A toy importer wants a palm-sized caterpillar that children from about six can drive across a hard floor with an infrared handset. It should look alive: as it crawls, its back humps and flattens, its eyes glow, and its tail gives when it meets a chair leg or a finger. The child must be able to send it forward and bring it round to any heading from across a room. It need not reverse, and nobody expects it to climb carpet.

It sells as an impulse gift, so toy and handset together must be cheap. Children lose patience with a slow toy and lose sight of a fast one. Cells must be replaceable from a corner shop, and a child must not be able to get at them. The toy is used indoors, dry, and will be picked up, squeezed and pushed while running.

| Target | Value |
|---|---|
| Volume | 200,000 sets a year |
| Factory cost, with handset and cells | 3 euros at most |
| Toy, at its longest, widest and highest | 135 x 35 x 32 mm |
| Toy's mass with cells | 35 g at most |
| Handset | 70 x 40 x 20 mm at most |
| Supply | 4.5 V, replaceable cells |
| Power while running | 0.3 W at most |
| Running time on a set of cells | 0.5 h |
| Crawling speed | 50 to 120 mm/s |
| Rise and fall of the back | 3 mm or more |
| Floor circle needed for a turn | 250 mm across at most |
| Control range indoors | 3 m |
| Safety | EN 71-1 and IEC 62115 |

**Design reasoning**

## What 35 grams and 4.5 volts leave room for

Three 1.5 V cells give the voltage. Three AAA cells weigh about 34 g, nearly the whole allowance, and at 44.5 mm long they can't lie across a 35 mm body. Three LR44 button cells weigh 5.9 g and make a stack of 16.2 mm, which fits crosswise in the belly. The price is their internal resistance, about 15 ohms for the three.

The handset takes the same cells, so one cell type and one contact shape serve both.

The weight is 0.29 N. I estimate the centre of mass 24 mm behind the drive axle, so the rear wheel, 65 mm back, carries 0.11 N and the driven pair 0.18 N.

## One motor for crawling, steering and humping

| Choice | Options | Settled by |
|---|---|---|
| Steering | Two motors; **one motor with a swinging gear** | Cost: a second motor, bridge and gear train against three small mouldings, two pins and a spring |
| Humping | Cam under the back; **crank that shortens the belly** | The cells fill the space under the crown, where a cam would stand |
| Rear support | Fixed wheel; **castor** | Tyre grip in a turn |
| Reduction | Two stages, 16:1; **three stages, 60:1** | At 7,200 rpm and 14 mm tyres, 16:1 gives 330 mm/s |

The second gear drives the left wheel directly. It also drives a small gear on an arm. Going forward, the arm rests against a stop and its gear drives the right wheel through an idler, so both wheels roll forward. With the motor reversed, the arm swings 144 degrees and its gear meets the right axle gear itself. The left wheel then rolls back while the right still rolls forward, and the toy turns on the spot. It turns only to its left and has no straight reverse; the brief allows both.

A spring of 0.3 N squeezes the second gear against a collar on the arm's pin and so drags the arm round. With greased friction of 0.12 at a mean radius of 0.67 mm on two faces, the drag is 2 x 0.3 x 0.12 x 0.67 = 0.05 N mm. The pin's seats resist with about 0.02.

## Torque at the wheels

The stages are 9:36, 9:36 and 8:30 at module 0.3. The motor's 0.07 N mm becomes 0.07 x 60 x 0.6 = 2.5 N mm, shared by both wheels and the crank. I estimate 0.3 N mm for the belly slide.

A turn is limited by grip. The tyres run 8.55 mm off centre, so at friction of 0.7 they give 0.18 x 8.55 x 0.7 = 1.1 N mm. A fixed rear wheel skidding sideways at 0.2 would resist with 0.11 x 65 x 0.2 = 1.4 N mm, and the toy would stay put. The castor has 6 mm of trail and an 8.6 mm journal. Its swivel friction costs about 0.2 N mm at the drive axle. Once it has swung out sideways, it shifts 0.11 x 6 / 17.1 = 0.04 N from one tyre to the other. The lighter tyre then limits the grip to 0.05 x 17.1 x 0.7 = 0.6 N mm, still enough to turn.

## A back that humps

The right wheel always turns forward, so it carries the crank, and the back keeps moving in a turn. A throw of 3.2 mm pulls a carrier 6.4 mm along two chassis rails. Two arches, pivoted low at their outer ends and hinged together under the roof, rise as the belly shortens. The crown hinge moves 4.5 mm. A throw of 1.5 mm would give about 2 mm, below the target.

The link pulls 5.2 mm outside the middle of the right rail. Only that rail guides the carrier sideways, over 18 mm. It would jam at friction of 18 / (2 x 5.2) = 1.7, far above greased ABS.

Behind the carrier, three tail pieces hang on steel pins. The first and the last can lift 10 degrees, and so give way to a finger from below. In a turn, though, the tail meets a chair leg with its side, where hinges that only lift would be stiff. The middle piece therefore swings 10 degrees to either side on an upright, headed pin, which moves the tail's tip 3.4 mm. Its front rim is cut back by about 1.2 mm at the flanks to make room. After the castor's friction, a turn has 0.6 - 0.2 = 0.4 N mm left. With the leg at the tip, that puts 0.4 x 19.5 / 93 = 0.08 N mm on this pin, whose friction I estimate at 0.03. From 6 mm behind the pin forward, the toy's side stays stiff, the first tail piece included; the importer has yet to say whether that will do.

## Pieces and processes at 200,000 a year

| Pieces | Material | Process |
|---|---|---|
| Head, shells, tail cap | ABS | Injection moulded, sprayed |
| Chassis, gear cover, cell door, carrier, drive wheels, mouth, handset cases and cell cover | ABS | Injection moulded |
| Eyes, receiver window | PC, clear and dyed | Injection moulded |
| First and second gear, castor fork | PA6 | Injection moulded |
| Pinion, swing arm and gear, idler, axle gears, link, rear wheel | Acetal | Injection moulded |
| Shafts and special pins | Steel C10C | Cropped or headed from wire, knurled |
| Cell contacts | Stainless spring steel 301 | Stamped, formed, nickel plated |
| Drag spring | Stainless steel 304 | Coiled |
| Tyres, keypad | Natural rubber, silicone | Pressed |
| Boards | FR4 | Etched, reflowed |

Moulding asks for walls near 1.1 mm, draft, and shaft seats that open when the tool does. The gear case therefore splits through the shafts: at axle height in front, and 1.5 mm higher behind, where the gear pins and motor lie. Chassis and cover each hold half of these seats, without slides. Only the idler pin's hole in the chassis needs one.

In the tail, a slide from behind must form the top of the ledge that carries the upright hinge. The roof above it falls about 0.7 mm toward the rim and would trap the slide, so it must be filled level there before the mould is made. The arm below has room for that. The model doesn't show this filling yet.

Nylon runs on acetal at the motor and at the second gear's pinion. The other meshes run like on like and depend on grease.

## Keeping cells from children

Each cell cover has a captive screw with a waisted shank. The toy's door also hooks in at the rear and has two beams tied by five ribs. I estimate that a fingernail pulling an ear with 30 N opens it about 3 mm, too little for a cell; this needs a test. The stress in the hook and the screw's tab is still to be worked out. Two of the tail pieces have bulkheads against pinched fingers.

## Electronics and leads

Besides the boards' small components, the bought parts are the 6 x 12 mm coreless motor, slide switch, 38 kHz receiver, LEDs, cells, ground gear pin and screws. The upright board behind the face carries the receiver and both eye lights. Five thin leads join cells, switch, motor and board. All stay on the chassis, so none flexes at a joint. The handset has two keys, two 940 nm emitters and two leads. One contact shape serves all four cell terminals.

## Assembly and service

1. Press gears and wheels on their shafts at the bench.
2. Press in the idler pin, then lay axles, motor and gear shafts into the chassis from above. Grease, add the switch and screw down the cover.
3. Fit contacts, board, leads and mouth.
4. Slide on the carrier with its castor, then fit link and crank pin.
5. Screw on the head from below, cement on the tail, and push the arches down until their pivots snap.
6. Load the cells and close the door.

Cells are the only service item. The cemented shells make other repairs impractical.

## Against the brief

| Target | Verdict |
|---|---|
| Toy size | Met: 121 x 31 x 28 mm, stretched and humped |
| Mass | Met: 30 g, estimated |
| Handset | Met: 61 x 36 x 18 mm, with emitters and keys |
| Supply | Met: 3 x 1.5 = 4.5 V, from LR44 cells, which corner shops sell |
| Power | Met: 4.5 V x 55 mA = 0.25 W |
| Running time | To be tested: 28 of 120 mAh, but that rating is for light loads; a shortfall calls for a thriftier motor |
| Speed | To be tested: 88 mm/s with 4.5 V at the motor, about 60 after the cells' sag, less as they empty; if it drops below 50 within the half hour, the reduction must shrink |
| Back | Met: 4.5 mm |
| Turning circle | 191 mm by geometry; grip to be tested on smooth floors |
| Any heading | Open: at 60 mm/s the toy spins 60 / (3.14 x 17.1) = 1.1 times a second, hard to stop on a heading; the board must pulse the motor in a turn |
| Range | To be tested; the receiver faces forward, so from behind it relies on reflections; if these are too weak, the emitters need more than their 25 mA |
| Safety | To be tested, the cell door first |
| Squeezing and pushing | Not shown: the flattened back lands on the cell box, but a hand's load on link, crank pin and gear teeth must be worked out |
| Cost | Not costed; one motor, shared cell contacts and moulded gears serve it, but piece, tool and assembly prices are needed before release |
| Volume | Suits moulded, headed and stamped pieces |

design.py (build123d, millimetres) builds the pieces and their assembly, and ends with product, the parts list, where each made piece names the folder of its shop programs. Its other words: bodies: what moves as one, the first standing still; joins: how the copies of a body hold; joints: a tree, each at 0 in the pose drawn; holds_by: the pair that keeps a setting, or hand, or load; flexible: thin and springy; stops: copies that meet at the end of a range; loops: pins that close a linkage; couples: gears, screws, belts and cables; rolls: how it runs on the floor; springs: their two ends; cables: drawn only; order: each copy with the way it comes from, and how far; show: about six seconds of the product at work; along: threaded on before the wire is fixed; beside: lies by the product; yearly: how many are made in a year; spec: the ratings, loads, sizes and flows of such a product; turn: leaves its place by turning; drives: what moves each axis. Part 1 of 3:

FILE: design.py
"""Infrared remote control caterpillar with its handset. The mouth is at x = 0, the tail points to +x, and +y is the toy's right."""

import math
from typing import NamedTuple

from build123d import *


# ---------------------------------------------------------------- general sizes
WALL = 1.1
DRAFT = 1
FLANK_DRAFT = 2
EDGE_LEAN = 2.2  # the front and rear edges of each shell lean toward each other
PLAY = 0.2  # of moulded running fits
PEG_D = 2  # every body pivot
DOWEL_D, DOWEL_HOLE, SOCKET_D, DOWEL_LENGTH = 1.6, 1.7, 3.4, 2.8  # cemented pegs
SCREW_D, SCREW_LENGTH, SCREW_HEAD = 1.7, 5, 3.2
PILOT_D, PILOT_DEPTH, CLEAR_D, BOSS_D, COUNTERBORE_D = 1.4, 4.6, 2, 3.5, 3.6
# The cell covers' screws are captive (IEC 62115): the thread cuts its way through the keeper hole once, and then backs into a chamber behind it
CAPTIVE_LENGTH, CAPTIVE_THREAD, WAIST_D, KEEPER_D, CHAMBER_D = 8, 3.4, 1.15, 1.45, 2.2
CAPTIVE_REACH = CAPTIVE_LENGTH - CAPTIVE_THREAD - 0.1  # from the screw's seat to the mouth of its pilot

# ---------------------------------------------------------------- axes (x, z)
AXLE = (26, 7)
FRONT_PIVOT = (35.6, 5.4)
CROWN = (56.3, 20.2)
REAR_PIVOT = (74.6, 8.1)
CASTOR, CASTOR_TRAIL = 85.3, 6  # x of the swivel that lets the tail swing round in a turn
REAR_AXLE, REAR_TREAD = (CASTOR + CASTOR_TRAIL, 2.8), 1.5
TAIL_HINGES = {6: (90.7, 17), 7: (99.8, 13.2), 8: (108.9, 8.7)}  # in the gaps behind shells 6, 7 and 8, through which the first and the last pin go in; the upright one goes in from below
TAIL_LIFT, TAIL_TURN = 10, 10  # the first and the last hinge lift; the middle one stands upright and swings to either side
THROW, CRANK_ANGLE, LEFT_ANGLE = 3.2, 75, 4  # the crank's throw, and how the two wheels stand

# ---------------------------------------------------------------- head
# Rows: x, half width, crown height, height at which the flank turns into the arch, lean of the section.
HEAD_ROWS = [(2.7, 4.4, 11.7, 6.6, 0), (4.2, 5.8, 12.2, 6.8, 0), (5.5, 6.8, 12.7, 6.6, 0), (6.5, 7.5, 13.8, 6.4, 0), (7.4, 8.1, 15.8, 6.5, 0),
             (8.7, 8.9, 18.2, 7.4, 0), (10.6, 9.9, 20.3, 8.4, 0), (13.2, 10.9, 22, 9.3, 0), (17.3, 12, 23.9, 10.4, -1),
             (22.3, 13.1, 26.1, 12.3, -3), (25.8, 13.6, 27.4, 13.6, -4.5), (28.4, 13.75, 27.6, 14, -5.5), (31.5, 13.5, 26.9, 14, -6)]
CHEEK_ROWS = [(7.6, 7.7, 17, 7.4, 0), (11.4, 10.3, 21, 8.8, 0), (15, 12, 23, 9.8, 0), (18.6, 13.2, 24.6, 10.6, 0)]
CHEEK_EDGE = [(8, 1, 0), (18, 1, 0), (17.5, 11.6, 0.8), (8, 11.2, 0)]
NECK_ROWS = [(28.5, 12.3, 24.6, 14, -6), (37.5, 12.1, 24.2, 14, -6)]  # runs under shell 2
NECK_ROOM_ROWS = [(28.4, 12.9, 26.2, 14, -5.5), (30.4, 12.3, 24.6, 14, -6), (38.5, 12.1, 24.2, 14, -6)]
# The side outline from the lip back: x, z, corner radius. The two small lobes are stub legs.
HEAD_EDGE = [(0.4, 11.2, 0), (2.6, 10.3, 2), (7.2, 4.6, 4), (12.3, 2.8, 8), (14.6, 2.9, 0.4), (15.8, 1.9, 1), (18.1, 4.6, 0.3), (20.4, 4.2, 0.5),
             (21.7, 2.3, 1.3), (24, 4, 1), (27.4, 6.2, 0.6), (32.6, 6.5, 1.2), (32.9, 12.5, 0.5), (35.3, 19, 1)]
LIP_PATH = [(17.1, 11.1, 4.7), (14.8, 11.2, 4), (12.2, 10.4, 4), (8.2, 8.3, 5.4), (5.2, 5.9, 8.6), (3.4, 3.2, 10.6), (2.7, 0, 11.4)]
CHEEK_RIM_PATH = [(12.6, 10.1, 10.6), (14.6, 11.6, 10.8), (16.1, 12.2, 10.7), (16.9, 12.6, 9.6), (17.1, 12.75, 7.2), (17.1, 12.3, 4.8)]
JAW_PATH = [(18.6, 11.3, 5.6), (20.6, 12.3, 5), (23.4, 12.9, 4.8), (27, 13.3, 6.9), (30.6, 12.7, 7.4)]
FACE_RIDGE_PATH = [(11.6, 1.2, 19), (11.2, 2.7, 18.5), (11.3, 5, 17.1), (11.5, 7.1, 14.9), (11.9, 8.3, 13.1), (12.9, 9, 11.5)]  # from the forehead to each cheek
LIP_D, RIM_D, CHEEK_RIM_D, JAW_D, FACE_RIDGE_D = 2.3, 1.3, 1, 2.2, 3.2
HEAD_TOES, TOE_D = [(15.8, 11.9, 3.2), (21.7, 12.9, 3.4)], 1.9  # the round tips of the stub legs
SCALLOP_X, SCALLOP_COUNT, SCALLOP_PITCH, SCALLOP_SIZE = 29, 13, 17, (3.9, 0.9, 0.4)  # pitch in degrees; length, radius, height
# Circles along each brow, from the forehead down to the eye: x, y, z, radius.
BROW_ROWS = [(13.9, 0.5, 19.9, 1.2), (13.9, 2.1, 20, 2.5), (14.1, 4.1, 19.8, 3.4), (14.9, 6, 18.9, 3.4), (16.1, 7.4, 17.6, 3.1),
             (17.5, 8.7, 16.2, 3.6), (18.6, 9.2, 14.7, 3.6), (19.3, 9.6, 13, 2.7), (19.7, 9.8, 11.7, 1.2)]
EYE = (17.9, 15.9)
EYE_SEAT_Y, EYE_D, EYE_RING_D = 11.9, 2.6, 4.2
EYE_STEM_D, EYE_HOLE_D, EYE_STEM = 1.9, 2, 1.8
WINDOW_AT, WINDOW_D, WINDOW_SOCKET_D, WINDOW_LENGTH = (7.6, 0, 14.3), 5.2, 5.3, 1.5  # the dome's centre, and its shank behind that
RECEIVER_Z = 13.6
MOUTH_CENTRE, MOUTH_RADII, MOUTH_REAR = (5.1, 0, 6.2), (4.7, 4.9, 4.7), 8.1
FANG, FANG_D = (1.6, 1.9, 4.1), 1.8
KEY_SIZE, KEY_LENGTH = (1.2, 2.6), 1.3  # blade behind the mouth
HEAD_SCREW = (11.3, 5.2)  # and its mirror image
HEAD_SEAT_Z = 5.4
HEAD_REST, HEAD_REST_Z = (24.4, -5.6), 11.7  # a post that stands in a hole of the gear cover and keeps the head straight
CRANK_ROOM_Y, NECK_RELIEF = 12.05, (11.7, 11.8)  # inside the right flank: for the crank pin's head, and y and z for the link


# ---------------------------------------------------------------- body shells
class Shell(NamedTuple):
    front: float  # x of its front rim, which is its origin
    hem: float  # height of the raised band along its lower edge
    rows: list  # x, half width, crown height, height at which the flank turns into the arch
    edge: list  # lower outline seen from the side: x, z, corner radius


SHELLS = {
    2: Shell(33.6, 10.3, [(0, 13.7, 27, 13.8), (4, 14.1, 26.8, 13.6), (8.7, 14, 25.7, 12.6), (11.6, 13.25, 24.15, 10.9), (18.6, 13.25, 24.15, 10.9)],
             [(-0.3, 3.5, 0.4), (8, 3.4, 0.4), (8.4, 7.4, 0.3), (9.8, 9.2, 0.3), (13.6, 9.2, 0.5), (14.4, 17, 1), (18, 19.8, 0.5)]),
    3: Shell(47.3, 7.3, [(0, 14.5, 25.4, 10.6), (3.4, 14.55, 25.9, 10.6), (5.8, 14.1, 26.1, 10.8), (8.2, 13.25, 25.8, 10.8), (12.5, 13, 24.1, 10.6)],
             [(-0.25, 3.7, 1.2), (8, 3.3, 8), (12.7, 4.8, 2)]),
    4: Shell(59.2, 7.9, [(0, 15, 25.8, 10.4), (4.3, 14.8, 26.3, 10.4), (8.6, 13.7, 25.7, 10.6), (11.6, 11.85, 24.3, 10.8), (17.8, 11.75, 24.3, 10.8)],
             [(-0.2, 5, 1.5), (6, 3.9, 6), (9.9, 5.2, 1), (10.3, 10.8, 0.5), (12.8, 10.8, 0.5), (13.6, 17, 1), (17.2, 19.8, 0.5)]),
    5: Shell(72.1, 10, [(0, 13.1, 25.6, 10.8), (3.4, 13, 25.9, 10.8), (6.6, 12.3, 24.9, 10.8), (9.5, 10.2, 22.2, 10.6)],
             [(-0.2, 6, 1), (4.2, 4.7, 3), (8.4, 8.4, 1), (8.6, 12, 0.5), (9.6, 14.5, 0.5)]),
    6: Shell(82.2, 6.7, [(0, 11.7, 23.9, 9.8), (3.8, 11.2, 23.2, 9.6), (6.6, 10.4, 22.1, 9.2), (7.9, 9.8, 21.2, 9)],
             [(-0.3, 4.4, 1.5), (3.2, 4.2, 2), (4.6, 5.1, 1), (8.2, 5.1, 0.5)]),
    7: Shell(91.3, 4.9, [(0, 9.9, 21.7, 8.8), (3.7, 9.3, 20.4, 8.5), (6.6, 8.6, 18.8, 8.2), (7.9, 8, 17.8, 8)],
             [(-0.3, 4.2, 0.5), (8.25, 3.2, 0.5)]),
    8: Shell(100.4, 3.6, [(0, 8.2, 18, 7.8), (3.6, 7.7, 16.5, 7.2), (6.8, 7, 14.6, 6.6), (8, 6.5, 13.6, 6.2)],
             [(-0.3, 3, 0.5), (8.15, 2.1, 1)]),
    9: Shell(109.7, 0, [(0, 6.8, 13.7, 5.6), (3.2, 6.1, 12.2, 5), (6, 4.5, 9.3, 4.2), (8, 2.8, 6.1, 3.3), (9.1, 1.3, 3.5, 2.4)],
             [(-0.4, 1.5, 0.8), (4.8, 1.4, 3), (10.1, 2.7, 0)]),
}
HEM_PROUD, RIM_ROUND = 0.3, 0.3
RING_D, RING_Y, RING_PAD_D, RING_PAD_FRONT, RING_GROOVE = 3, 15.1, 4.1, 2.1, 0.2  # the ring round the front pivot, on a pad that is square toward the rim
TAIL_TOES = [(1.4, 6.1, 2.9), (5.2, 4.6, 2.6)]  # two stub legs on each side of the tail cap
SHELL_DOWEL = (2.1, 3.2)  # behind the front rim of shells 3 and 5, and across
SHELL_DOWEL_Z = 20.8
LAND_START, CEMENT = 0.7, 0.06  # the land on which shells 3 and 5 are cemented: behind their front rim, and the gap
PEG_CATCH, PEG_ENTRY = 0.75, 0.2  # how far a flank springs at the top and at the foot of the ramp under its pivot hole
CARRIER_DOWEL, CARRIER_DOWEL_Z = (CASTOR, 4.7), 18
WEB, FORK = 1.6, 1.1  # the tongue of each hidden hinge, and the two forks beside it
FORK_Y = (WEB / 2 + PLAY, WEB / 2 + PLAY + FORK)
FORK_HOLE, FORK_THROAT, FORK_SLIT, FORK_DROP = 2.2, 1.75, (1, 2.4), 2.4  # the crown hinge snaps together
HINGE_PIN_D, HINGE_PLAY, KNUCKLE_R = 1, 0.1, 1.6  # the tail hinges and the rear wheel turn on steel pins
HEEL, LAST_FORK, TAIL_WALL_WIDTH = (1.85, 4.2), 4, 5  # where a tail shell hangs against the one ahead: before and below the pin
TURN_Z, TURN_HALF = (8.5, 11, 15), 2  # the upright hinge: foot of shell 7's ledge, joint, top of shell 8's arm; half the arm's width

# ---------------------------------------------------------------- gear train
MODULE, PRESSURE_ANGLE, BACKLASH, DEDENDUM = 0.3, 20, 0.04, 1.4
# Teeth, profile shift, addendum. The long teeth keep the contact ratio above 1 with all bearing play taken up.
PINION, WHEEL, SUN, AXLE_GEAR, PLANET = (9, 0.4, 0.9), (36, -0.4, 1.25), (8, 0.4, 0.85), (30, -0.4, 1.25), (12, 0, 1.15)
STAGE_CENTRES, AXLE_CENTRES, ARM_CENTRES, IDLER_CENTRES, PLANET_AXLE_CENTRES = 6.75, 5.7, 3.1, 3.6, 6.18
GEAR_Z, IDLER_Z = 8.5, 4.3
GEAR_PIN_D, GEAR_PIN_LENGTH, IDLER_PIN_D, IDLER_PIN_LENGTH, GEAR_PLAY = 1, 13, 1.2, 6, 0.08  # core pins hold the small bores and seats to 0.03
FIRST_WHEEL_Y, SECOND_WHEEL_Y, AXLE_GEAR_Y, PLANET_Y, ARM_Y = (-5.2, -4.15), (-0.55, 0.55), (2.4, 3.6), (0.65, 4.05), (4.3, 5.3)
SUN_Y, PLANET_TEETH_Y, AXLE_HUB_Y, FIRST_PINION_END = (-3.55, 1.8), (0.8, 3.9), (1.95, 4.05), 0.3  # with room for end float
HUB_END, HUB_D, ARM_WIDTH, GATE_RELIEF = 5.35, 3.4, 3, (2.6, 0.4)
SCAR_D, SCAR_ROOM, CASTOR_BOSS_D = 2.2, 0.3, 2.2  # reliefs beside swing gear, idler and rear wheel, for the scars of their gates
ARM_COLLAR, IDLER_HEAD = (1.6, 0.5), (2, 0.4)  # diameter, height
SPRING_D, SPRING_WIRE, SPRING_COILS, SPRING_FREE = 1.5, 0.15, 7, 3.7  # presses with 0.3 N
SHAFT_D, SHAFT_Y, SHAFT_POINT, KNURL_FIT = 1.5, (1, 9.7), 0.2, 0.02
MOTOR_D, MOTOR_Y, MOTOR_SHAFT_D, MOTOR_SHAFT, MOTOR_SQUEEZE, MOTOR_RIB_Y = 6, (-3.5, 8.5), 0.8, 1.8, 0.08, (-3.9, -2.1)
SHAFT_BORE, IDLER_BORE, ARM_BORE, PINION_BORE, HINGE_BORE = (d - KNURL_FIT for d in (SHAFT_D, IDLER_PIN_D, GEAR_PIN_D, MOTOR_SHAFT_D, HINGE_PIN_D))
TYRE_D, RIM_SEAT_D, TYRE_STRETCH, WHEEL_Y, RIDGE = 2 * AXLE[1], 11, 0.4, (7.4, 9.7), (0.3, 0.9)
LINK_Y, LINK_HEIGHT, LINK_EYE_WALL, LINK_REAR_Y = (10.1, 11.05), 2.2, 1, 11.35
JOURNAL_Y, CRANK_HEAD, CRANK_SHANK, CRANK_BOSS = (LINK_Y[0] - 0.1, LINK_Y[1] + 0.1), (3, 0.4), 2.4, (3.2, 7.25)  # the boss: diameter, inner end
CASTOR_HUB_Z, CASTOR_ARM_Z, CASTOR_POST_Z, CASTOR_HEAD, CASTOR_LIFT = (1.2, 6.1), (1.2, 4.4), (6.4, 15), (2.6, 0.8), 0.3
CASTOR_THRUST_Z = CASTOR_POST_Z[1] + CASTOR_LIFT + CASTOR_HEAD[1]  # the pin's point carries the tail, under shell 6

# ---------------------------------------------------------------- chassis and carrier
BELLY, FLOOR = 1, 2
TUB_X, TUB_INNER, TUB_OUTER = (19.9, 49.4), 5.5, 7
RIB_Y, BLOCK_Y = (0.75, 1.75), 4.2  # inner and outer bearing of each half shaft
APRON_Z, APRON_HALF = (2.5, 3.5), 8
COVER_SCREWS = [(18.1, 0, AXLE[1]), (51.3, 3, GEAR_Z)]
COVER_PEGS = [(18.1, -3.3, AXLE[1]), (51.3, -4.4, GEAR_Z)]
COVER_ROOM = [(20.9, 5, 0), (21.05, 12.05, 4), (26, 12.05, 1.5), (28.6, 14.4, 2), (41.2, 14.4, 3), (45, 11.8, 1.5), (48.3, 11.8, 2.5), (48.45, 5, 0)]
COVER_WALL, COVER_LUG = 1.15, 1.9
LUG_Y, LUG_Z, LUG_R, FRONT_PEG_END = (11.6, 12.85), (1.3, 2.9), 2.1, 14.1
SWITCH_AT, SWITCH_SIZE, SWITCH_TRAVEL, SWITCH_PITCH, KNOB = (43.6, -9.1, 3.2), (8.6, 3.7, 3.5), 2, 2.5, (1.5, 2)  # SS-12D00 slide switch
CELL_D, CELL_HEIGHT, CELL_COUNT = 11.6, 5.4, 3  # LR44 to IEC 60086
CELL_AT, POCKET_R, POCKET_HALF, END_WALL = (60, -0.5, 7.95), 6, 8.75, 1
STRIP, CONTACT_WIDTH, CONTACT_DROP, CONTACT_PLAY, CONTACT_RADIUS = 0.12, 5, 5.1, 0.04, 0.5
CONTACT_FLAT, CONTACT_LEAN, CONTACT_LEAF, CONTACT_TIP = 1.6, 4.2, 7, (30, 0.8)
CONTACT_PRELOAD = 12  # degrees: each leaf presses with 1.2 N on cells of 5.4 and with 0.6 N on cells of 5.0
CONTACT_TAB, CONTACT_JOG, CONTACT_EYE, SILL = 7.2, (60, 0.15), 2.3, 7.3  # the tab jogs over the sill of a notch in the wall, and latches there
CONTACT_HOLE, CONTACT_CORNER = (1.1, 1), 0.3  # the solder eye: from the tab's end, diameter
DOOR_SCREW, DOOR_TAB_Z, DOOR_TAB_WIDTH, DOOR_HOOK_WIDTH, DOOR_BOSS_Z = (51.3, -0.9), (2.4, 3.4), 3.8, 4.2, 11.2
DOOR_RIB_Z, DOOR_RIBS, DOOR_RIB_PITCH = 4, 5, 3.8  # they keep the door shut when a fingernail pulls at an ear (IEC 62115)
CROWN_REST_Z = 15.55  # the flattened back lands here under a hand
# The carrier slides on two rails at the link's height. Only the right one, near the link, guides it sideways; the left one has RAIL_SLACK.
RAIL_Y, RAIL_Z, RAIL_END, RAIL_SLACK, GUSSET_END = (4.2, 6.6), (7.4, 10.4), 93.2, 0.4, 71
BRIDGES = [(-2.3, 2.3, "over"), (2.7, 5, "under"), (8.4, 13, "over"), (13.4, 15.8, "under")]  # from the rear pivot; the outer two carry the toy
YOKE_HALF, YOKE_TOP, REAR_BOSS_D, REAR_SHOULDER_Y, REAR_PEG_END, STAY_WIDTH = 9, 13.3, 3.4, 11.7, 13.1, 3

# ---------------------------------------------------------------- body board
BOARD_AT, BOARD_SIZE, BOARD_THICKNESS, BOARD_KEY = (14.9, 0, APRON_Z[1]), (18, 15.5), 0.8, 3.6
LEAD_PITCH, LED_PAD_Y, RECEIVER_PAD_Z = 2.54, 2, 7.5
WIRE_D, WIRE_PAD_Z, WIRE_PAD_Y = 0.6, 11.8, {"plus": -4.6, "minus": 2.6, "motor a": 4.6, "motor b": 6.6}

# ---------------------------------------------------------------- handset: x across, y toward the emitters, z toward its back
# Rows: z, half width, half length, half length of the straight sides.
BACK_ROWS = [(0, 18, 30, 19.7), (3, 17.9, 29.7, 19.1), (5.8, 17.8, 28.5, 16), (8, 17.55, 26.2, 10), (9.5, 16.2, 24.4, 9), (10.3, 14, 22.6, 9.4)]
FRONT_ROWS = [(0, 18, 30, 19.7), (-2.2, 17.9, 29.8, 19.5), (-4.2, 17.6, 29.2, 18.6), (-5.4, 17, 28.3, 17.4), (-6, 16, 27.2, 16.6)]
BACK_ROOM_ROWS = [(-0.5, *BACK_ROWS[0][1:]), *BACK_ROWS[1:4], (8.9, 16.9, 25.1, 9.3)]
FRONT_ROOM_ROWS = [(0.5, *FRONT_ROWS[0][1:]), *FRONT_ROWS[1:]]
FIELD_Z, STEP_Y, STEP_SAG = 8, 0.6, 1.5  # the flat round the cell cover, and the step up to the finger scoop
LID_HALF, LID_TOP, LID_BOTTOM = 16.3, -0.2, -24.7
SCOOP_Y, SCOOP_RADII, SCOOP_DEPTH = 2, (118, 80), 1.3  # the scoop is cut by a large egg
DOT_D, DOT_PITCH, DOT_FIRST, DOT_ROWS = 1.5, (4.95, 4.1), 3.8, [(-2, 0, 2), (-1, 1), (-2, 0, 2), (-1, 1), (0,)]
EMITTER_X, EMITTER_Y, EMITTER_D, EMITTER_HOLE = 6.3, 26, 3, 3.1
HANDSET_CELL = (0, -9, 1)
HANDSET_SCREWS = [(0, 20.5), (-8, -19.5), (8, -19.5)]
LID_SCREW, LID_BOSS_Z, BOARD_SPIGOT_D = (0, -20.2), 2.6, 3
LID_GAP = 0.25
LID_TAB_X, LID_TAB_WIDTH, LID_TAB_Y, LID_SLIDE = 12.5, 3.6, (-0.5, 2), 1.5
HANDSET_BOARD_Z, HANDSET_BOARD_SIZE, HANDSET_BOARD_Y = 0.3, (28, 24.5), 1
HANDSET_PEG, HANDSET_WIRE_PAD = (12, 3.5), (8.5, 3)
KEYS, KEY_D, TACT_HEIGHT = [(-6.5, 11), (6.5, 11)], 7, 1.5  # forward and turn
HANDSET_PLACE = Location((150, 52, BACK_ROWS[0][2]), (0, 0, -45)) * Location((0, 0, 0), (90, 0, 0))


# ================================================================ worked-out places
def tan(degrees):
    return math.tan(math.radians(degrees))


def toward(a, b):
    return math.degrees(math.atan2(b[1] - a[1], b[0] - a[0]))


def polar(centre, radius, degrees):
    return centre[0] + radius * math.cos(math.radians(degrees)), centre[1] + radius * math.sin(math.radians(degrees))


def corner_angle(a, b, opposite):
    """The angle between the sides a and b of a triangle."""
    return math.degrees(math.acos((a * a + b * b - opposite * opposite) / (2 * a * b)))


def meshed(centre, angle, gear, other_centre, other):
    """The angle at which a gear meshes with one that stands at the given angle."""
    line = toward(centre, other_centre)
    return line + 180 + 180 / other[0] + (line - angle) * gear[0] / other[0]


SECOND = (AXLE[0] + math.sqrt(AXLE_CENTRES**2 - (GEAR_Z - AXLE[1]) ** 2), GEAR_Z)
FIRST = (SECOND[0] + STAGE_CENTRES, GEAR_Z)
MOTOR = (FIRST[0] + STAGE_CENTRES, GEAR_Z)
IDLER = (AXLE[0] + math.sqrt(PLANET_AXLE_CENTRES**2 - (IDLER_Z - AXLE[1]) ** 2), IDLER_Z)
ARM_TO_IDLER = corner_angle(ARM_CENTRES, math.dist(SECOND, IDLER), IDLER_CENTRES)
ARM_FORWARD = toward(SECOND, IDLER) + ARM_TO_IDLER
ARM_REVERSE = toward(SECOND, AXLE) + 360 - corner_angle(ARM_CENTRES, AXLE_CENTRES, PLANET_AXLE_CENTRES)
ARM_SWING = ARM_REVERSE - ARM_FORWARD
SWING = polar(SECOND, ARM_CENTRES, ARM_FORWARD)
IDLER_BOSS_R = math.dist(SECOND, IDLER) * math.sin(math.radians(ARM_TO_IDLER)) - ARM_WIDTH / 2  # the arm's forward stop
STEP_X = polar(SECOND, ARM_CENTRES, ARM_REVERSE)[0] - ARM_WIDTH / 2  # the arm's reverse stop, and the step in the gear case's joint
SECOND_ANGLE = meshed(AXLE, LEFT_ANGLE, AXLE_GEAR, SECOND, SUN)
FIRST_ANGLE = meshed(SECOND, SECOND_ANGLE, WHEEL, FIRST, PINION)
MOTOR_ANGLE = meshed(FIRST, FIRST_ANGLE, WHEEL, MOTOR, PINION)
SWING_ANGLE = meshed(SECOND, SECOND_ANGLE, SUN, SWING, PLANET)
IDLER_ANGLE = meshed(SWING, SWING_ANGLE, PLANET, IDLER, PLANET)
RIGHT_ANGLE = meshed(IDLER, IDLER_ANGLE, PLANET, AXLE, AXLE_GEAR)
CRANK_PIN = polar(AXLE, THROW, CRANK_ANGLE)
LINK_LENGTH = math.dist(CRANK_PIN, REAR_PIVOT)
JOG_RISE = (2 * CONTACT_RADIUS + STRIP) * math.sin(math.radians(CONTACT_JOG[0])) + CONTACT_JOG[1] * math.cos(math.radians(CONTACT_JOG[0]))
SOLDER_HEIGHT = CONTACT_TAB + JOG_RISE + CONTACT_EYE - CONTACT_HOLE[0]  # of a contact's solder eye, over its curl
GUIDE_Z = (RAIL_Z[0] - PLAY / 2, RAIL_Z[1] + PLAY / 2)
GUIDE_Y = (-RAIL_Y[1] - RAIL_SLACK, RAIL_Y[1] + PLAY / 2)
# Place, top and screw seat of each post in the handset's front.
HANDSET_POSTS = [*((at, HANDSET_BOARD_Z, HANDSET_BOARD_Z - WALL) for at in HANDSET_SCREWS), (LID_SCREW, LID_BOSS_Z, LID_BOSS_Z - CAPTIVE_REACH)]
WINDOW_PLACE = Location(WINDOW_AT, (0, -90, 0))


def wriggle(reach):
    """Travel of the carrier and the angles of front pivot and crown hinge, with the rear pivot at this distance from the axle."""
    rear = (AXLE[0] + math.sqrt(reach**2 - (REAR_PIVOT[1] - AXLE[1]) ** 2), REAR_PIVOT[1])
    front_arm, rear_arm = math.dist(FRONT_PIVOT, CROWN), math.dist(CROWN, REAR_PIVOT)
    span = math.dist(FRONT_PIVOT, rear)
    front = toward(FRONT_PIVOT, rear) + corner_angle(front_arm, span, rear_arm) - toward(FRONT_PIVOT, CROWN)
    crown = corner_angle(front_arm, rear_arm, math.dist(FRONT_PIVOT, REAR_PIVOT)) - corner_angle(front_arm, rear_arm, span)
    return REAR_PIVOT[0] - rear[0], front, crown


SLIDE_RANGE, FRONT_RANGE, CROWN_RANGE = ([math.trunc(100 * v) / 100 for v in ends] for ends in zip(wriggle(LINK_LENGTH + THROW), wriggle(LINK_LENGTH - THROW)))


# ================================================================ features
def about(middle, size):
    return middle - size / 2, middle + size / 2


def sided(side, span):
    return tuple(side * v for v in span)


class Pad(BasePartObject):
    """A block whose x and y spans hold at z[0], and whose sides lean in by the draft toward z[1]."""

    def __init__(self, x, y, z, draft=0, mode=Mode.ADD):
        (x0, x1), (y0, y1), height = sorted(x), sorted(y), abs(z[1] - z[0])
        low, high = (0, height * tan(draft)) if z[1] > z[0] else (height * tan(draft), 0)
        dx, dy, inset = x1 - x0 - 2 * low, y1 - y0 - 2 * low, high - low
        plane = Plane((x0 + low, y1 - low, min(z)), x_dir=(1, 0, 0), z_dir=(0, -1, 0))
        super().__init__(Solid.make_wedge(dx, height, dy, inset, inset, dx - inset, dy - inset, plane), mode=mode)


class Post(BasePartObject):
    """A round boss or hole along z, d across at z[0], narrowing by the draft toward z[1], where it may have a lead-in."""

    def __init__(self, at, d, z, draft=0, lead=0, mode=Mode.ADD):
        super().__init__(round_bar(d, abs(z[1] - z[0]), draft, lead, Plane((at[0], at[1], z[0]), x_dir=(1, 0, 0), z_dir=(0, 0, z[1] - z[0]))), mode=mode)


class Pin(BasePartObject):
    """A round peg or hole along y at (x, z), with a lead-in at y[1]."""

    def __init__(self, at, d, y, lead=0, mode=Mode.ADD):
        super().__init__(round_bar(d, abs(y[1] - y[0]), 0, lead, Plane((at[0], y[0], at[1]), x_dir=(1, 0, 0), z_dir=(0, y[1] - y[0], 0))), mode=mode)


class Rib(BasePartObject):
    """A side outline extruded over the span y, which holds at z[0] and narrows by the draft toward z[1]."""

    def __init__(self, outline, y, z, draft=DRAFT, mode=Mode.ADD):
        with BuildPart(mode=Mode.PRIVATE) as rib:
            extrude(outline, 40, both=True)
            Pad((-150, 150), y, z, draft, mode=Mode.INTERSECT)
        super().__init__(rib.part, mode=mode)


class Pilot(Post):
    """The hole of a tapping screw, from z upward (way = 1) or downward."""

    def __init__(self, at, z, way):
        super().__init__(at, PILOT_D, (z, z + way * PILOT_DEPTH), DRAFT * 0.6, mode=Mode.SUBTRACT)


def round_bar(d, length, draft, lead, plane):
    r0, r1 = d / 2, d / 2 - length * tan(draft)
    tip = [(r1, length - lead), (r1 - lead, length)] if lead else [(r1, length)]
    section = Face(Wire.make_polygon([plane.from_local_coords((r, 0, z)) for r, z in [(0, 0), (r0, 0), *tip, (0, length)]]))
    return Solid.revolve(section, 360, Axis(plane.origin, plane.z_dir))


def outline(corners, plane=Plane.XZ):
    """A polygon from corners (u, v, radius)."""
    with BuildSketch(plane) as sketch:
        Polygon(*[c[:2] for c in corners], align=None)
        for u, v, radius in corners:
            if radius:
                fillet(sketch.vertices().sort_by_distance((u, v, 0))[0], radius)
    return sketch.sketch if sketch.sketch.faces()[0].normal_at().dot(plane.z_dir) > 0 else Sketch([-sketch.sketch.faces()[0]])


def spheroid(a, b, radius, seam):
    """An egg from a to b; its seam lies toward the given direction."""
    a, b = Vector(a), Vector(b)
    with BuildPart() as egg:
        with BuildSketch(Plane((a + b) / 2, x_dir=b - a, z_dir=(b - a).cross(Vector(seam)))):
            Ellipse((b - a).length / 2, radius)
            Rectangle(2 * (b - a).length, 2 * radius, align=(Align.CENTER, Align.MAX), mode=Mode.SUBTRACT)
        revolve(axis=Axis(a, b - a))
    return egg.part


def bullet(radius, length):
    """Half a ball above z = 0 on a shank."""
    with BuildPart() as body:
        with BuildSketch(Plane.XZ):
            with BuildLine():
                dome = CenterArc((0, 0), radius, 0, 90)
                Polyline(dome @ 1, (0, -length), (radius, -length), dome @ 0)
            make_face()
        revolve(axis=Axis.Z)
    return body.part


# ================================================================ the skin
def even(rows, step):
    """Rows at even steps, on curves through the given ones that never overshoot them."""
    spans = [math.hypot(b[0] - a[0], max(abs(b[1] - a[1]), abs(b[2] - a[2]))) for a, b in zip(rows, rows[1:])]
    rates = [[(v - u) / h for u, v in zip(a, b)] for a, b, h in zip(rows, rows[1:], spans)]
    slopes = [rates[0], *([2 * p * q / (p + q) if p * q > 0 else 0 for p, q in zip(a, b)] for a, b in zip(rates, rates[1:])), rates[-1]]
    out, count = [], round(sum(spans) / step)
    for i in range(count + 1):
        s, k = i * sum(spans) / count, 0
        while k < len(spans) - 1 and s > spans[k]:
            s, k = s - spans[k], k + 1
        t, h = s / spans[k], spans[k]
        out.append([(1 + 2 * t) * (1 - t) ** 2 * a + t * (1 - t) ** 2 * h * p + t * t * (3 - 2 * t) * b + t * t * (t - 1) * h * q
                    for a, b, p, q in zip(rows[k], rows[k + 1], slopes[k], slopes[k + 1])])
    return out


def inside(rows, wall):
    """The rows one wall further in, measured square to the skin."""
    out = []
    for k, row in enumerate(rows):
        a, b = rows[max(k - 1, 0)], rows[min(k + 1, len(rows) - 1)]
        half, top = (row[i] - wall * math.hypot(1, (b[i] - a[i]) / (b[0] - a[0])) for i in (1, 2))
        out.append([row[0], half, top, min(row[3], top - 0.6), *row[4:]])
    return out


def leaning(x, z, lean):
    """Where a section that stands at x at mid height lies at the height z."""
    return x + (z - 13) * tan(lean)


def arch(x, half, top, spring, lean, hem=0, foot=0.3):
    """A section across the body: two drafted flanks under half an ellipse."""
    def flank(z):
        return half + (spring - z) * tan(FLANK_DRAFT)

    def point(y, z):
        return Vector(leaning(x, z, lean), y, z)

    band = [(flank(hem + 0.25), hem + 0.25), (flank(hem) + HEM_PROUD, hem), (flank(foot) + HEM_PROUD, foot)] if hem else [(flank(foot), foot)]
    side, pole = [(half, spring), *band], 2 * top - spring
    corners = [point(y, z) for y, z in side] + [point(-y, z) for y, z in reversed(side)]
    crown = Edge.make_bezier(corners[-1], point(-flank(pole), pole), point(flank(pole), pole), corners[0], weights=[1, 1 / 3, 1 / 3, 1])
    return Wire([crown, *(Edge.make_line(a, b) for a, b in zip(corners, corners[1:]))])


def shell_rows(n):
    rows = even(SHELLS[n].rows, 1)
    return [[*row, EDGE_LEAN * (1 - 2 * row[0] / rows[-1][0])] for row in rows]


def shell_skin(n):
    rows = shell_rows(n)
    x, half, top, *rest = rows[0]
    rows[0] = [x - 0.1, half - RIM_ROUND, top - RIM_ROUND, *rest]
    rows[-1][0] += 0.15
    return Solid.make_loft([arch(*row, SHELLS[n].hem) for row in rows])


def shell_room(n, wall=WALL):
    rows = inside(shell_rows(n), wall)
    rows[0][0] -= 0.25
    rows[-1][0] += 0.3
    return Solid.make_loft([arch(*row, foot=-0.5) for row in rows if row[1] > 0.5])


def shell_edge(n):
    """The side outline of a shell, closed above its crown."""
    (front_x, front_z, _), (rear_x, rear_z, _) = SHELLS[n].edge[0], SHELLS[n].edge[-1]
    return [*SHELLS[n].edge, (rear_x - (30 - rear_z) * tan(EDGE_LEAN), 30, 0), (front_x + (30 - front_z) * tan(EDGE_LEAN), 30, 0)]


def shell_ends(n, z):
    """x of the front and the rear edge of a shell at the height z."""
    (front_x, front_z, _), (rear_x, rear_z, _) = SHELLS[n].edge[0], SHELLS[n].edge[-1]
    return front_x + (z - front_z) * tan(EDGE_LEAN), rear_x - (z - rear_z) * tan(EDGE_LEAN)


def on_shell(n, at):
    return at[0] - SHELLS[n].front, at[1]


def keyhole(at, hole, throat, depth):
    """A bearing that a peg snaps into from below; the slit above it lets the prongs spring."""
    x, z = at
    with BuildSketch(Plane.XZ) as sketch:
        with Locations(at):
            Circle(hole / 2)
            SlotOverall(2 * FORK_SLIT[1], FORK_SLIT[0], rotation=90)
        half = [(throat / 2, 0), (throat / 2, -0.45 * hole), (hole / 2, -0.45 * hole - 0.9), (hole / 2 + depth * tan(DRAFT), -depth)]
        Polygon(*[(x + u, z + v) for u, v in half[::-1]], *[(x - u, z + v) for u, v in half], align=None)
    return sketch.sketch


def crown_forks():
    """Two forks that hang from the roof of shell 3 and snap over the pegs of shell 4."""
    x, z = on_shell(3, CROWN)
    with BuildPart() as pair:
        for side in (-1, 1):
            Pad(about(x, FORK_HOLE + 2 * FORK), sided(side, FORK_Y), (z - FORK_DROP, 30), -DRAFT)
        extrude(keyhole((x, z), FORK_HOLE, FORK_THROAT, FORK_DROP + 0.5), 10, both=True, mode=Mode.SUBTRACT)
    return pair.part


def crown_tongue():
    """A web with a peg to each side that reaches from shell 4 into shell 3."""
    (x, z), root, drop, reach = on_shell(4, CROWN), 1, 2.3, PEG_D / 2 + 0.25
    side_view = outline([(root, z + reach, 0), (x - reach, z + reach, 1.1), (x - reach, z - reach, 1.1), (x + reach, z - drop, 0), (root, z - drop, 0)])
    with BuildPart() as tongue:
        Rib(side_view, about(0, WEB + 0.08), (z - drop, z + 6), DRAFT * 0.6)
        for side in (-1, 1):
            Pin((x, z), PEG_D, (0, side * (FORK_Y[1] + 0.4)), lead=0.3)
    return tongue.part


def tail_stop(n):
    """Where the next shell's rim lands when that shell is lifted."""
    z = inside(shell_rows(n + 1), WALL)[0][2] + 0.4
    rim = (SHELLS[n + 1].front + shell_ends(n + 1, z)[0], z)
    return on_shell(n, polar(TAIL_HINGES[n], math.dist(TAIL_HINGES[n], rim), toward(TAIL_HINGES[n], rim) + TAIL_LIFT))


def turn_reach():
    """How far the arm of shell 8 reaches ahead of the upright pin: its corners stop the swing against the bulkhead of shell 7."""
    wall = HEEL[0] + 0.01 - (TURN_Z[1] - TAIL_HINGES[7][1] + HEEL[1] + 0.6) * tan(DRAFT * 0.6)
    return (wall - TURN_HALF * math.sin(math.radians(TAIL_TURN))) / math.cos(math.radians(TAIL_TURN))


def tongue_view(n):
    """The side outline of the closed eye behind a tail shell, with the nose that stops the next shell's lift."""
    (x, z), (stop_x, stop_z) = on_shell(n, TAIL_HINGES[n]), tail_stop(n)
    root, rim = x - HEEL[0] - WALL / 2, shell_ends(n, stop_z)[1]
    with BuildSketch(Plane.XZ) as sketch:
        Polygon((root, z - HEEL[1] + 1), (x + 0.7, z - KNUCKLE_R + 0.2), (stop_x + 0.3, z), (stop_x, stop_z), (rim - 0.5, stop_z), (root, stop_z - 0.6), align=None)
        with Locations((x, z)):
            Circle(KNUCKLE_R)
    return sketch.sketch


def fork_view(n):
    """The side outline of the closed eyes ahead of a tail shell, with the heel on which it hangs."""
    x, z = on_shell(n, TAIL_HINGES[n - 1])
    with BuildSketch(Plane.XZ) as sketch:
        Polygon((x - HEEL[0], z - HEEL[1]), (1, z - HEEL[1]), (1, z + KNUCKLE_R), (x, z + KNUCKLE_R), (x - KNUCKLE_R, z), align=None)
        with Locations((x, z)):
            Circle(KNUCKLE_R)
    return sketch.sketch


def shell_fittings(n):
    """What hangs from the roof of a shell."""
    front = SHELLS[n].front
    wall_x = TAIL_HINGES[n][0] - front - HEEL[0] - 0.02 if n in TAIL_HINGES else None
    with BuildPart() as fittings:
        for side in (-1, 1):
            if n in (2, 4):
                Post((SHELLS[n + 1].front - front + SHELL_DOWEL[0], side * SHELL_DOWEL[1]), SOCKET_D, (SHELL_DOWEL_Z, 28), -DRAFT)
            if n in (3, 5):
                Post((SHELL_DOWEL[0], side * SHELL_DOWEL[1]), DOWEL_D, (28, SHELL_DOWEL_Z + 0.2), lead=0.3)
            if n == 6:
                at = (CARRIER_DOWEL[0] - front, side * CARRIER_DOWEL[1])
                Post(at, DOWEL_D + 1, (CARRIER_DOWEL_Z, 28), -DRAFT)
                Post(at, DOWEL_D, (CARRIER_DOWEL_Z, CARRIER_DOWEL_Z - DOWEL_LENGTH), lead=0.3)
            if n - 1 in TAIL_HINGES:
                end = wall_x - WALL / 2 if n in TAIL_HINGES else LAST_FORK
                Pad((-1, end), sided(side, FORK_Y), (TURN_Z[1] if n == 8 else TAIL_HINGES[n - 1][1] - HEEL[1], 30), -DRAFT * 0.6)
        if n == 3:
            add(crown_forks())
        if n == 4:
            Pad((-1, 2.2), about(0, WEB + 0.4), (CROWN[1] - 2.8, 30), -DRAFT)
        if n == 6:
            Pad((CASTOR - front - 1.5, wall_x - WALL / 2), about(0, WEB), (CASTOR_THRUST_Z, 30), -DRAFT)  # stands on the castor pin
        if n in TAIL_HINGES:
            z = TAIL_HINGES[n][1]
            width = TAIL_WALL_WIDTH if n == 6 else 20  # the last two are bulkheads against a pinch of the fingers
            Pad((wall_x - WALL, wall_x), about(0, width), (z - HEEL[1] - 0.6, 30), -DRAFT * 0.6)
            if n == 7:
                for side in (-1, 1):
                    Pad(about(wall_x, 4), sided(side, (TAIL_WALL_WIDTH / 2, 12)), (RAIL_Z[1] + 0.4, 0), -DRAFT, mode=Mode.SUBTRACT)  # the rails pass
            else:
                Pad((wall_x - WALL / 2, wall_x + 3), about(0, WEB - 0.15), (z + 1, 30), -DRAFT * 0.6)
        if n == 8:
            Pad((-1, 0.9), about(0, 2 * FORK_Y[0] + 0.4), (TURN_Z[1], 30), -DRAFT * 0.6)  # ties the arm of the upright hinge to the roof
    return fittings.part


def cement_land(n):
    """A raised band on the flange of shell 2 or 4 that fits the inside of the next shell, and carries the arch's bending."""
    step = SHELLS[n + 1].front - SHELLS[n].front
    with BuildPart() as land:
        add(shell_room(n + 1, WALL + CEMENT).moved(Location((step, 0, 0))))
        Pad((step + LAND_START, step + 8), about(0, 40), (CROWN[1] - 3, 30), DRAFT, mode=Mode.INTERSECT)
    return land.part


def peg_ramps(n):
    """A ramp inside each flank of shell 2 or 5 that leads the peg from the lower edge to its hole."""
    pivot, peg_end = (FRONT_PIVOT, FRONT_PEG_END) if n == 2 else (REAR_PIVOT, REAR_PEG_END)
    (x, z), ((x0, z0, _), (x1, z1, _)) = on_shell(n, pivot), SHELLS[n].edge[:2]
    foot = z0 + (z1 - z0) * (x - x0) / (x1 - x0)
    half = [(peg_end - PEG_CATCH, z), (peg_end - PEG_CATCH + 0.02, z - PEG_D / 2), (peg_end - PEG_ENTRY, foot), (peg_end - PEG_ENTRY + 0.05, foot - 1)]
    with BuildPart() as ramps:
        with BuildSketch(Plane.YZ.offset(x)):
            Polygon(*half[::-1], *[(-y, v) for y, v in half], align=None)
        extrude(amount=PEG_D / 2 + 0.05, both=True)
    return ramps.part


def pivot_ring(side):
    """The pad on a flank of shell 2, with a groove and a raised ring round the front pivot."""
    (x, z), root, face = on_shell(2, FRONT_PIVOT), RING_Y - 1.4, RING_Y - 0.2
    with BuildPart() as ring:
        with BuildSketch(Plane.XZ.offset(-side * root)):
            with Locations((x, z + 0.2)):
                Circle(RING_PAD_D / 2)
            with Locations((x - RING_PAD_FRONT, z + 0.2)):
                RectangleRounded(RING_PAD_FRONT + 0.3, RING_PAD_D - 0.4, 0.5, align=(Align.MIN, Align.CENTER))
        extrude(amount=side * (root - face))
        Pin((x, z), RING_D + 2 * RING_GROOVE, sided(side, (face - RING_GROOVE, RING_Y)), mode=Mode.SUBTRACT)
        Pin((x, z), RING_D, sided(side, (root, RING_Y + 0.15)), lead=0.2)
    return ring.part


def shell(n):
    with BuildPart() as body:
        add(shell_skin(n))
        if n in (2, 4):
            add(cement_land(n))
        if n == 9:
            add([Location(at) * bullet(TOE_D / 2, 2) for side in (-1, 1) for at in on_side(side, TAIL_TOES)])
        add(shell_room(n) - shell_fittings(n), mode=Mode.SUBTRACT)
        extrude(outline(shell_edge(n)), 20, both=True, mode=Mode.INTERSECT)
        for side in (-1, 1):
            if n == 2:
                add(pivot_ring(side))
                Pin(on_shell(n, FRONT_PIVOT), PEG_D + PLAY, sided(side, (10, 20)), mode=Mode.SUBTRACT)
            if n == 5:
                Pin(on_shell(n, REAR_PIVOT), PEG_D + PLAY, sided(side, (10, 20)), mode=Mode.SUBTRACT)
            if n in (2, 4):
                Post((SHELLS[n + 1].front - SHELLS[n].front + SHELL_DOWEL[0], side * SHELL_DOWEL[1]), DOWEL_HOLE, (20, 28), mode=Mode.SUBTRACT)
            if n in (7, 9):
                Rib(fork_view(n), sided(side, FORK_Y), (TAIL_HINGES[n - 1][1] - HEEL[1], 30), -DRAFT * 0.6)
        if n in (2, 5):
            add(peg_ramps(n), mode=Mode.SUBTRACT)
        if n == 3:
            Pad((on_shell(n, CROWN)[0] + 2.45, 14), about(0, WEB + 1), (CROWN[1], 30), -DRAFT, mode=Mode.SUBTRACT)  # clears the next shell's web
        if n == 4:
            add(crown_tongue())
        if n in (7, 9):
            Pin(on_shell(n, TAIL_HINGES[n - 1]), HINGE_BORE, (-3, 3), mode=Mode.SUBTRACT)
        if n in (6, 8):
            Rib(tongue_view(n), about(0, WEB - 0.1), (TAIL_HINGES[n][1] - HEEL[1], 30), -DRAFT * 0.6)
            Pin(on_shell(n, TAIL_HINGES[n]), HINGE_PIN_D + HINGE_PLAY, (-3, 3), mode=Mode.SUBTRACT)
        if n == 7:
            # The ledge of the upright hinge; a slide from behind forms its top, once the roof above is filled level to let it out
            x = on_shell(n, TAIL_HINGES[7])[0]
            Pad((x - HEEL[0] - WALL / 2, x + 1.7), about(0, 4.4), (TURN_Z[0], TURN_Z[1] - HINGE_PLAY / 2), -DRAFT * 0.6)
            Post((x, 0), IDLER_PIN_D + HINGE_PLAY, (TURN_Z[0] - 1, TURN_Z[1]), mode=Mode.SUBTRACT)
        if n == 8:
            # The front rim is cut back for the swing, and an arm reaches over the ledge
            x, spread = on_shell(n, TAIL_HINGES[7])[0], 12 * tan(TAIL_TURN)
            swing = [(x, 0, 0), (x + spread, 12, 0), (x - 3, 12, 0), (x - 3, -12, 0), (x + spread, -12, 0)]
            extrude(outline(swing, Plane.XY), 30, both=True, mode=Mode.SUBTRACT)
            Pad((x - turn_reach(), 0.8), about(0, 2 * TURN_HALF), TURN_Z[1:], DRAFT * 0.6)
            Post((x, 0), IDLER_BORE, (TURN_Z[1] - 1, TURN_Z[2] + 1), mode=Mode.SUBTRACT)
    return body.part


def make_shell_2():
    return shell(2)


def make_shell_3():
    return shell(3)


def make_shell_4():
    return shell(4)


def make_shell_5():
    return shell(5)


def make_shell_6():
    return shell(6)


def make_shell_7():
    return shell(7)


def make_shell_8():
    return shell(8)


def make_tail_cap():
    return shell(9)


def head_edge():
    rear_x, rear_z, _ = HEAD_EDGE[-1]
    return [*HEAD_EDGE, (rear_x - (31 - rear_z) * tan(EDGE_LEAN), 31, 0), (HEAD_EDGE[0][0], 31, 0)]


def head_room(wall=WALL):
    rows = [(0.8, 3.2, 11.4, 6, 0), *HEAD_ROWS[:-2], *NECK_ROOM_ROWS]
    return Solid.make_loft([arch(*row, foot=-0.5) for row in inside(even(rows, 1.4), wall)])


def brow(side):
    rows = [(Vector(x, side * y, z), radius) for x, y, z, radius in BROW_ROWS]
    circles = []
    for k, (centre, radius) in enumerate(rows):
        along = (rows[min(k + 1, len(rows) - 1)][0] - rows[max(k - 1, 0)][0]).normalized()
        inward = Vector(22, 0, 8) - centre
        circles.append(Wire.make_circle(radius, Plane(centre, x_dir=inward - along * inward.dot(along), z_dir=along)))
    return Solid.make_loft(circles)


def cheeks():
    with BuildPart() as plates:
        add(Solid.make_loft([arch(*row, foot=0.5) for row in CHEEK_ROWS]))
        extrude(outline(CHEEK_EDGE), 20, both=True, mode=Mode.INTERSECT)
    return plates.part


def scallops():
    """The row of low beads ahead of the head's rim."""
    _, half, top, spring, lean = HEAD_ROWS[-2]
    length, radius, height = SCALLOP_SIZE
    beads = []
    for k in range(SCALLOP_COUNT):
        turn = math.radians((k - SCALLOP_COUNT // 2) * SCALLOP_PITCH)
        level = max(min(turn, math.pi / 2), -math.pi / 2)
        outward, along = Vector(0, math.sin(level), math.cos(level)), Vector(-tan(lean) * math.sin(level), math.cos(level), -math.sin(level))
        z = spring + (top - spring) * math.cos(level)
        centre = Vector(leaning(SCALLOP_X, z, lean), half * math.sin(level), z) + along * (turn - level) * half + outward * (height - radius)
        beads.append(spheroid(centre - along * length / 2, centre + along * length / 2, radius, -outward))
    return beads


def on_side(side, points):
    return [(x, side * y, z) for x, y, z in points]


def both_sides(points):
    """Points from the right side to the middle, and on to their mirror images."""
    return [*points, *on_side(-1, points[-2::-1])]


def bead(points, d):
    with BuildPart() as tube:
        with BuildLine() as path:
            Spline(*points)
        with BuildSketch(Plane(path.line @ 0, z_dir=path.line % 0)):
            Circle(d / 2)
        sweep(path=path.line)
    return tube.part


def head_rim():
    x, half, top, spring, lean = HEAD_ROWS[-1]
    turns = [(half * math.cos(t), spring + (top - spring) * math.sin(t)) for t in (math.radians(a) for a in range(0, 91, 15))]
    section = [(half + 0.35, 4), (half + 0.2, 9), *turns[:-1], (0, top)]
    return bead(both_sides([(leaning(x, z, lean) - RIM_D / 2 + 0.1, y * 0.98, z - 0.02 * (z - spring)) for y, z in section]), RIM_D)


def head_fittings():
    """Screw bosses, the slot over the board and the post on the gear cover."""
    with BuildPart() as fittings:
        for side in (-1, 1):
            Post((HEAD_SCREW[0], side * HEAD_SCREW[1]), BOSS_D - 0.1, (HEAD_SEAT_Z, 24), -DRAFT / 2)
        board_top = BOARD_AT[2] + BOARD_SIZE[1]
        Pad(about(BOARD_AT[0] + BOARD_THICKNESS / 2, 3.4), about(0, 1), (board_top - 1.3, 28), -DRAFT)
        Pad(about(BOARD_AT[0] + BOARD_THICKNESS / 2, BOARD_THICKNESS + PLAY), about(0, 4), (board_top + 0.1, 10), -8, mode=Mode.SUBTRACT)
        Post(HEAD_REST, DOWEL_D - 0.1, (HEAD_REST_Z + 0.3, 30), -DRAFT)
        Post(HEAD_REST, DOWEL_D - 0.1, (HEAD_REST_Z + 0.3, HEAD_REST_Z), lead=0.25)
    return fittings.part


def crank_room():
    """What the crank pin's head and the link sweep inside the right flank, with all their float."""
    with BuildPart() as room:
        Rib(upright(AXLE, THROW + CRANK_HEAD[0] / 2 + 0.35, 0), (8, CRANK_ROOM_Y + AXLE[1] * tan(DRAFT)), (0, 20))
        Pad((AXLE[0], FRONT_PIVOT[0]), (8, NECK_RELIEF[0] + AXLE[1] * tan(DRAFT)), (0, NECK_RELIEF[1]), DRAFT)
    return room.part


def make_head():
    with BuildPart() as head:
        add(Solid.make_loft([arch(*row) for row in even(HEAD_ROWS, 1.4)]))
        add(Solid.make_loft([arch(*row, foot=0.6) for row in NECK_ROWS]))
        add([brow(-1), brow(1), cheeks()])
        add(scallops())
        add(bead(both_sides(LIP_PATH), LIP_D))
        add(head_rim())
        for side in (-1, 1):
            add([bead(on_side(side, path), d) for path, d in ((CHEEK_RIM_PATH, CHEEK_RIM_D), (JAW_PATH, JAW_D), (FACE_RIDGE_PATH, FACE_RIDGE_D))])
            with Locations(*on_side(side, HEAD_TOES)):
                Sphere(TOE_D / 2)
            Pin(EYE, EYE_RING_D, sided(side, (9, EYE_SEAT_Y + 0.8)), lead=0.35)
        add(head_room() - head_fittings(), mode=Mode.SUBTRACT)
        extrude(outline(head_edge()), 20, both=True, mode=Mode.INTERSECT)
        add(Location(MOUTH_CENTRE) * mouth_cup(-PLAY / 2), mode=Mode.SUBTRACT)
        add(crank_room(), mode=Mode.SUBTRACT)
        for side in (-1, 1):
            Pin(EYE, EYE_D + 0.1, sided(side, (EYE_SEAT_Y, 15)), mode=Mode.SUBTRACT)
            Pin(EYE, EYE_HOLE_D, sided(side, (8, 15)), mode=Mode.SUBTRACT)
            Pilot((HEAD_SCREW[0], side * HEAD_SCREW[1]), HEAD_SEAT_Z, 1)
        add(WINDOW_PLACE * bullet(WINDOW_SOCKET_D / 2, 3.5), mode=Mode.SUBTRACT)
    return head.part

def make_eye():
    """A clear plug that leads the light out."""
    with BuildPart() as eye:
        Post((0, 0), EYE_D, (0, 1.3))
        fillet(eye.edges().sort_by(Axis.Z)[-1], 0.9)
        Post((0, 0), EYE_STEM_D, (0, -EYE_STEM), lead=0.3)
    return eye.part


def make_receiver_window():
    with BuildPart() as window:
        add(bullet(WINDOW_D / 2, WINDOW_LENGTH))
        add(bullet(WINDOW_D / 2 - WALL, WINDOW_LENGTH), mode=Mode.SUBTRACT)
    return window.part


def mouth_cup(inset):
    x, y, z = (r - inset for r in MOUTH_RADII)
    skirt = MOUTH_REAR - MOUTH_CENTRE[0] + inset
    with BuildPart() as cup:
        with BuildSketch():
            with BuildLine():
                dome = EllipticalCenterArc((0, 0), x, z, start_angle=90, arc_size=90)
                Polyline(dome @ 1, (skirt, 0), (skirt, z + skirt * tan(DRAFT)), dome @ 0)
            make_face()
        revolve(axis=Axis.X)
    return cup.part


def make_mouth():
    rear = MOUTH_REAR - MOUTH_CENTRE[0]
    with BuildPart() as mouth:
        add(mouth_cup(0))
        with Locations(*[Vector(FANG[0], side * FANG[1], FANG[2]) - Vector(MOUTH_CENTRE) for side in (-1, 1)]):
            Sphere(FANG_D / 2, rotation=(0, 90, 0))
        add(mouth_cup(WALL), mode=Mode.SUBTRACT)
        with BuildSketch(Plane.YZ.offset(rear + KEY_LENGTH)):
            Rectangle(*KEY_SIZE)
        extrude(amount=-(rear + KEY_LENGTH + MOUTH_RADII[0] - WALL / 2), taper=-0.6)
    return mouth.part


# ================================================================ gears, wheels and link
def teeth(gear):
    """An involute gear with one tooth on +x."""
    count, shift, addendum = gear
    pitch, alpha = MODULE * count / 2, math.radians(PRESSURE_ANGLE)
    base, root = pitch * math.cos(alpha), pitch - MODULE * (DEDENDUM - shift)
    tip = pitch + MODULE * (addendum + shift)
    thickness = MODULE * (math.pi / 2 + 2 * shift * math.tan(alpha)) - BACKLASH

    def flank(radius, tooth, side):
        beta = math.acos(min(base / radius, 1))
        half = thickness / (2 * pitch) + math.tan(alpha) - alpha - math.tan(beta) + beta
        return polar((0, 0), radius, 360 * tooth / count + side * math.degrees(half))

    start, edges = max(base, root), []
    for k in range(count):
        edges += [Edge.make_three_point_arc(*[flank(r, k, side) for r in (start, (start + tip) / 2, tip)]) for side in (-1, 1)]
        edges.append(Edge.make_line(flank(tip, k, -1), flank(tip, k, 1)))
        gap = [flank(start, k, 1), flank(root, k, 1), flank(root, k + 1, -1), flank(start, k + 1, -1)]
        edges += Wire.make_polygon(gap if root < base else gap[1:3], close=False).edges()
    return Face(Wire(edges))


class Teeth(BasePartObject):
    def __init__(self, gear, z, mode=Mode.ADD):
        super().__init__(Solid.extrude(teeth(gear).moved(Location((0, 0, z[0]))), (0, 0, z[1] - z[0])), mode=mode)


def make_motor_pinion():
    with BuildPart() as pinion:
        Teeth(PINION, (0.2, MOTOR_SHAFT))
        Post((0, 0), PINION_BORE, (0, MOTOR_SHAFT), mode=Mode.SUBTRACT)
    return pinion.part


def make_first_gear():
    with BuildPart() as gear:
        Teeth(WHEEL, FIRST_WHEEL_Y)
        Teeth(PINION, (FIRST_WHEEL_Y[1], FIRST_PINION_END))
        Post((0, 0), HUB_D, (FIRST_WHEEL_Y[0], -HUB_END))
        Post((0, 0), GEAR_PIN_D + GEAR_PLAY, (-HUB_END, HUB_END), mode=Mode.SUBTRACT)
    return gear.part


def make_second_gear():
    with BuildPart() as gear:
        Teeth(WHEEL, SECOND_WHEEL_Y)
        Teeth(SUN, SUN_Y)
        Post((0, 0), GEAR_PIN_D + GEAR_PLAY, (-HUB_END, HUB_END), mode=Mode.SUBTRACT)
    return gear.part


def make_swing_arm():
    """The drag spring carries it round with the second gear: to the idler going forward, and straight to the right axle gear in reverse, which turns the toy."""
    with BuildPart() as arm:
        with BuildSketch(Plane.XY.offset(ARM_Y[0])):
            SlotCenterPoint((ARM_CENTRES / 2, 0), (0, 0), ARM_WIDTH)
            Circle(ARM_BORE / 2, mode=Mode.SUBTRACT)
        extrude(amount=ARM_Y[1] - ARM_Y[0])
        Post((ARM_CENTRES, 0), SCAR_D, (ARM_Y[0], ARM_Y[0] + SCAR_ROOM), mode=Mode.SUBTRACT)  # clears the scar of the swing gear's gate
        Post((ARM_CENTRES, 0), IDLER_PIN_D, (ARM_Y[0] + SCAR_ROOM, PLANET_Y[0] + 0.3), lead=0.3)
    return arm.part


def make_drag_spring():
    """It squeezes the second gear between itself and the arm pin's collar: a slip clutch of 0.1 N mm dry and 0.05 greased, against 0.02 in the pin's seats."""
    with BuildPart() as spring:
        Post((0, 0), SPRING_D, (0, ARM_Y[0] - SUN_Y[1]))
        Post((0, 0), SPRING_D - 2 * SPRING_WIRE, (0, ARM_Y[0] - SUN_Y[1]), mode=Mode.SUBTRACT)
    return spring.part


def make_planet_gear():
    """The swing gear and the idler."""
    with BuildPart() as gear:
        Teeth(PLANET, PLANET_TEETH_Y)
        Post((0, 0), 2.7, PLANET_Y)
        Post((0, 0), IDLER_PIN_D + GEAR_PLAY, PLANET_Y, mode=Mode.SUBTRACT)
    return gear.part


def make_axle_gear():
    with BuildPart() as gear:
        Teeth(AXLE_GEAR, AXLE_GEAR_Y)
        Post((0, 0), HUB_D, AXLE_HUB_Y)
        Post((0, 0), SHAFT_BORE, AXLE_HUB_Y, mode=Mode.SUBTRACT)
    return gear.part


def pointed_shaft(d, span):
    with BuildPart() as shaft:
        Post((0, 0), d, span)
        chamfer(shaft.edges().filter_by(GeomType.CIRCLE), SHAFT_POINT)
    return shaft.part


def make_half_shaft():
    """Knurled under the gear and under the wheel, which is pressed flush with its end."""
    return pointed_shaft(SHAFT_D, SHAFT_Y)
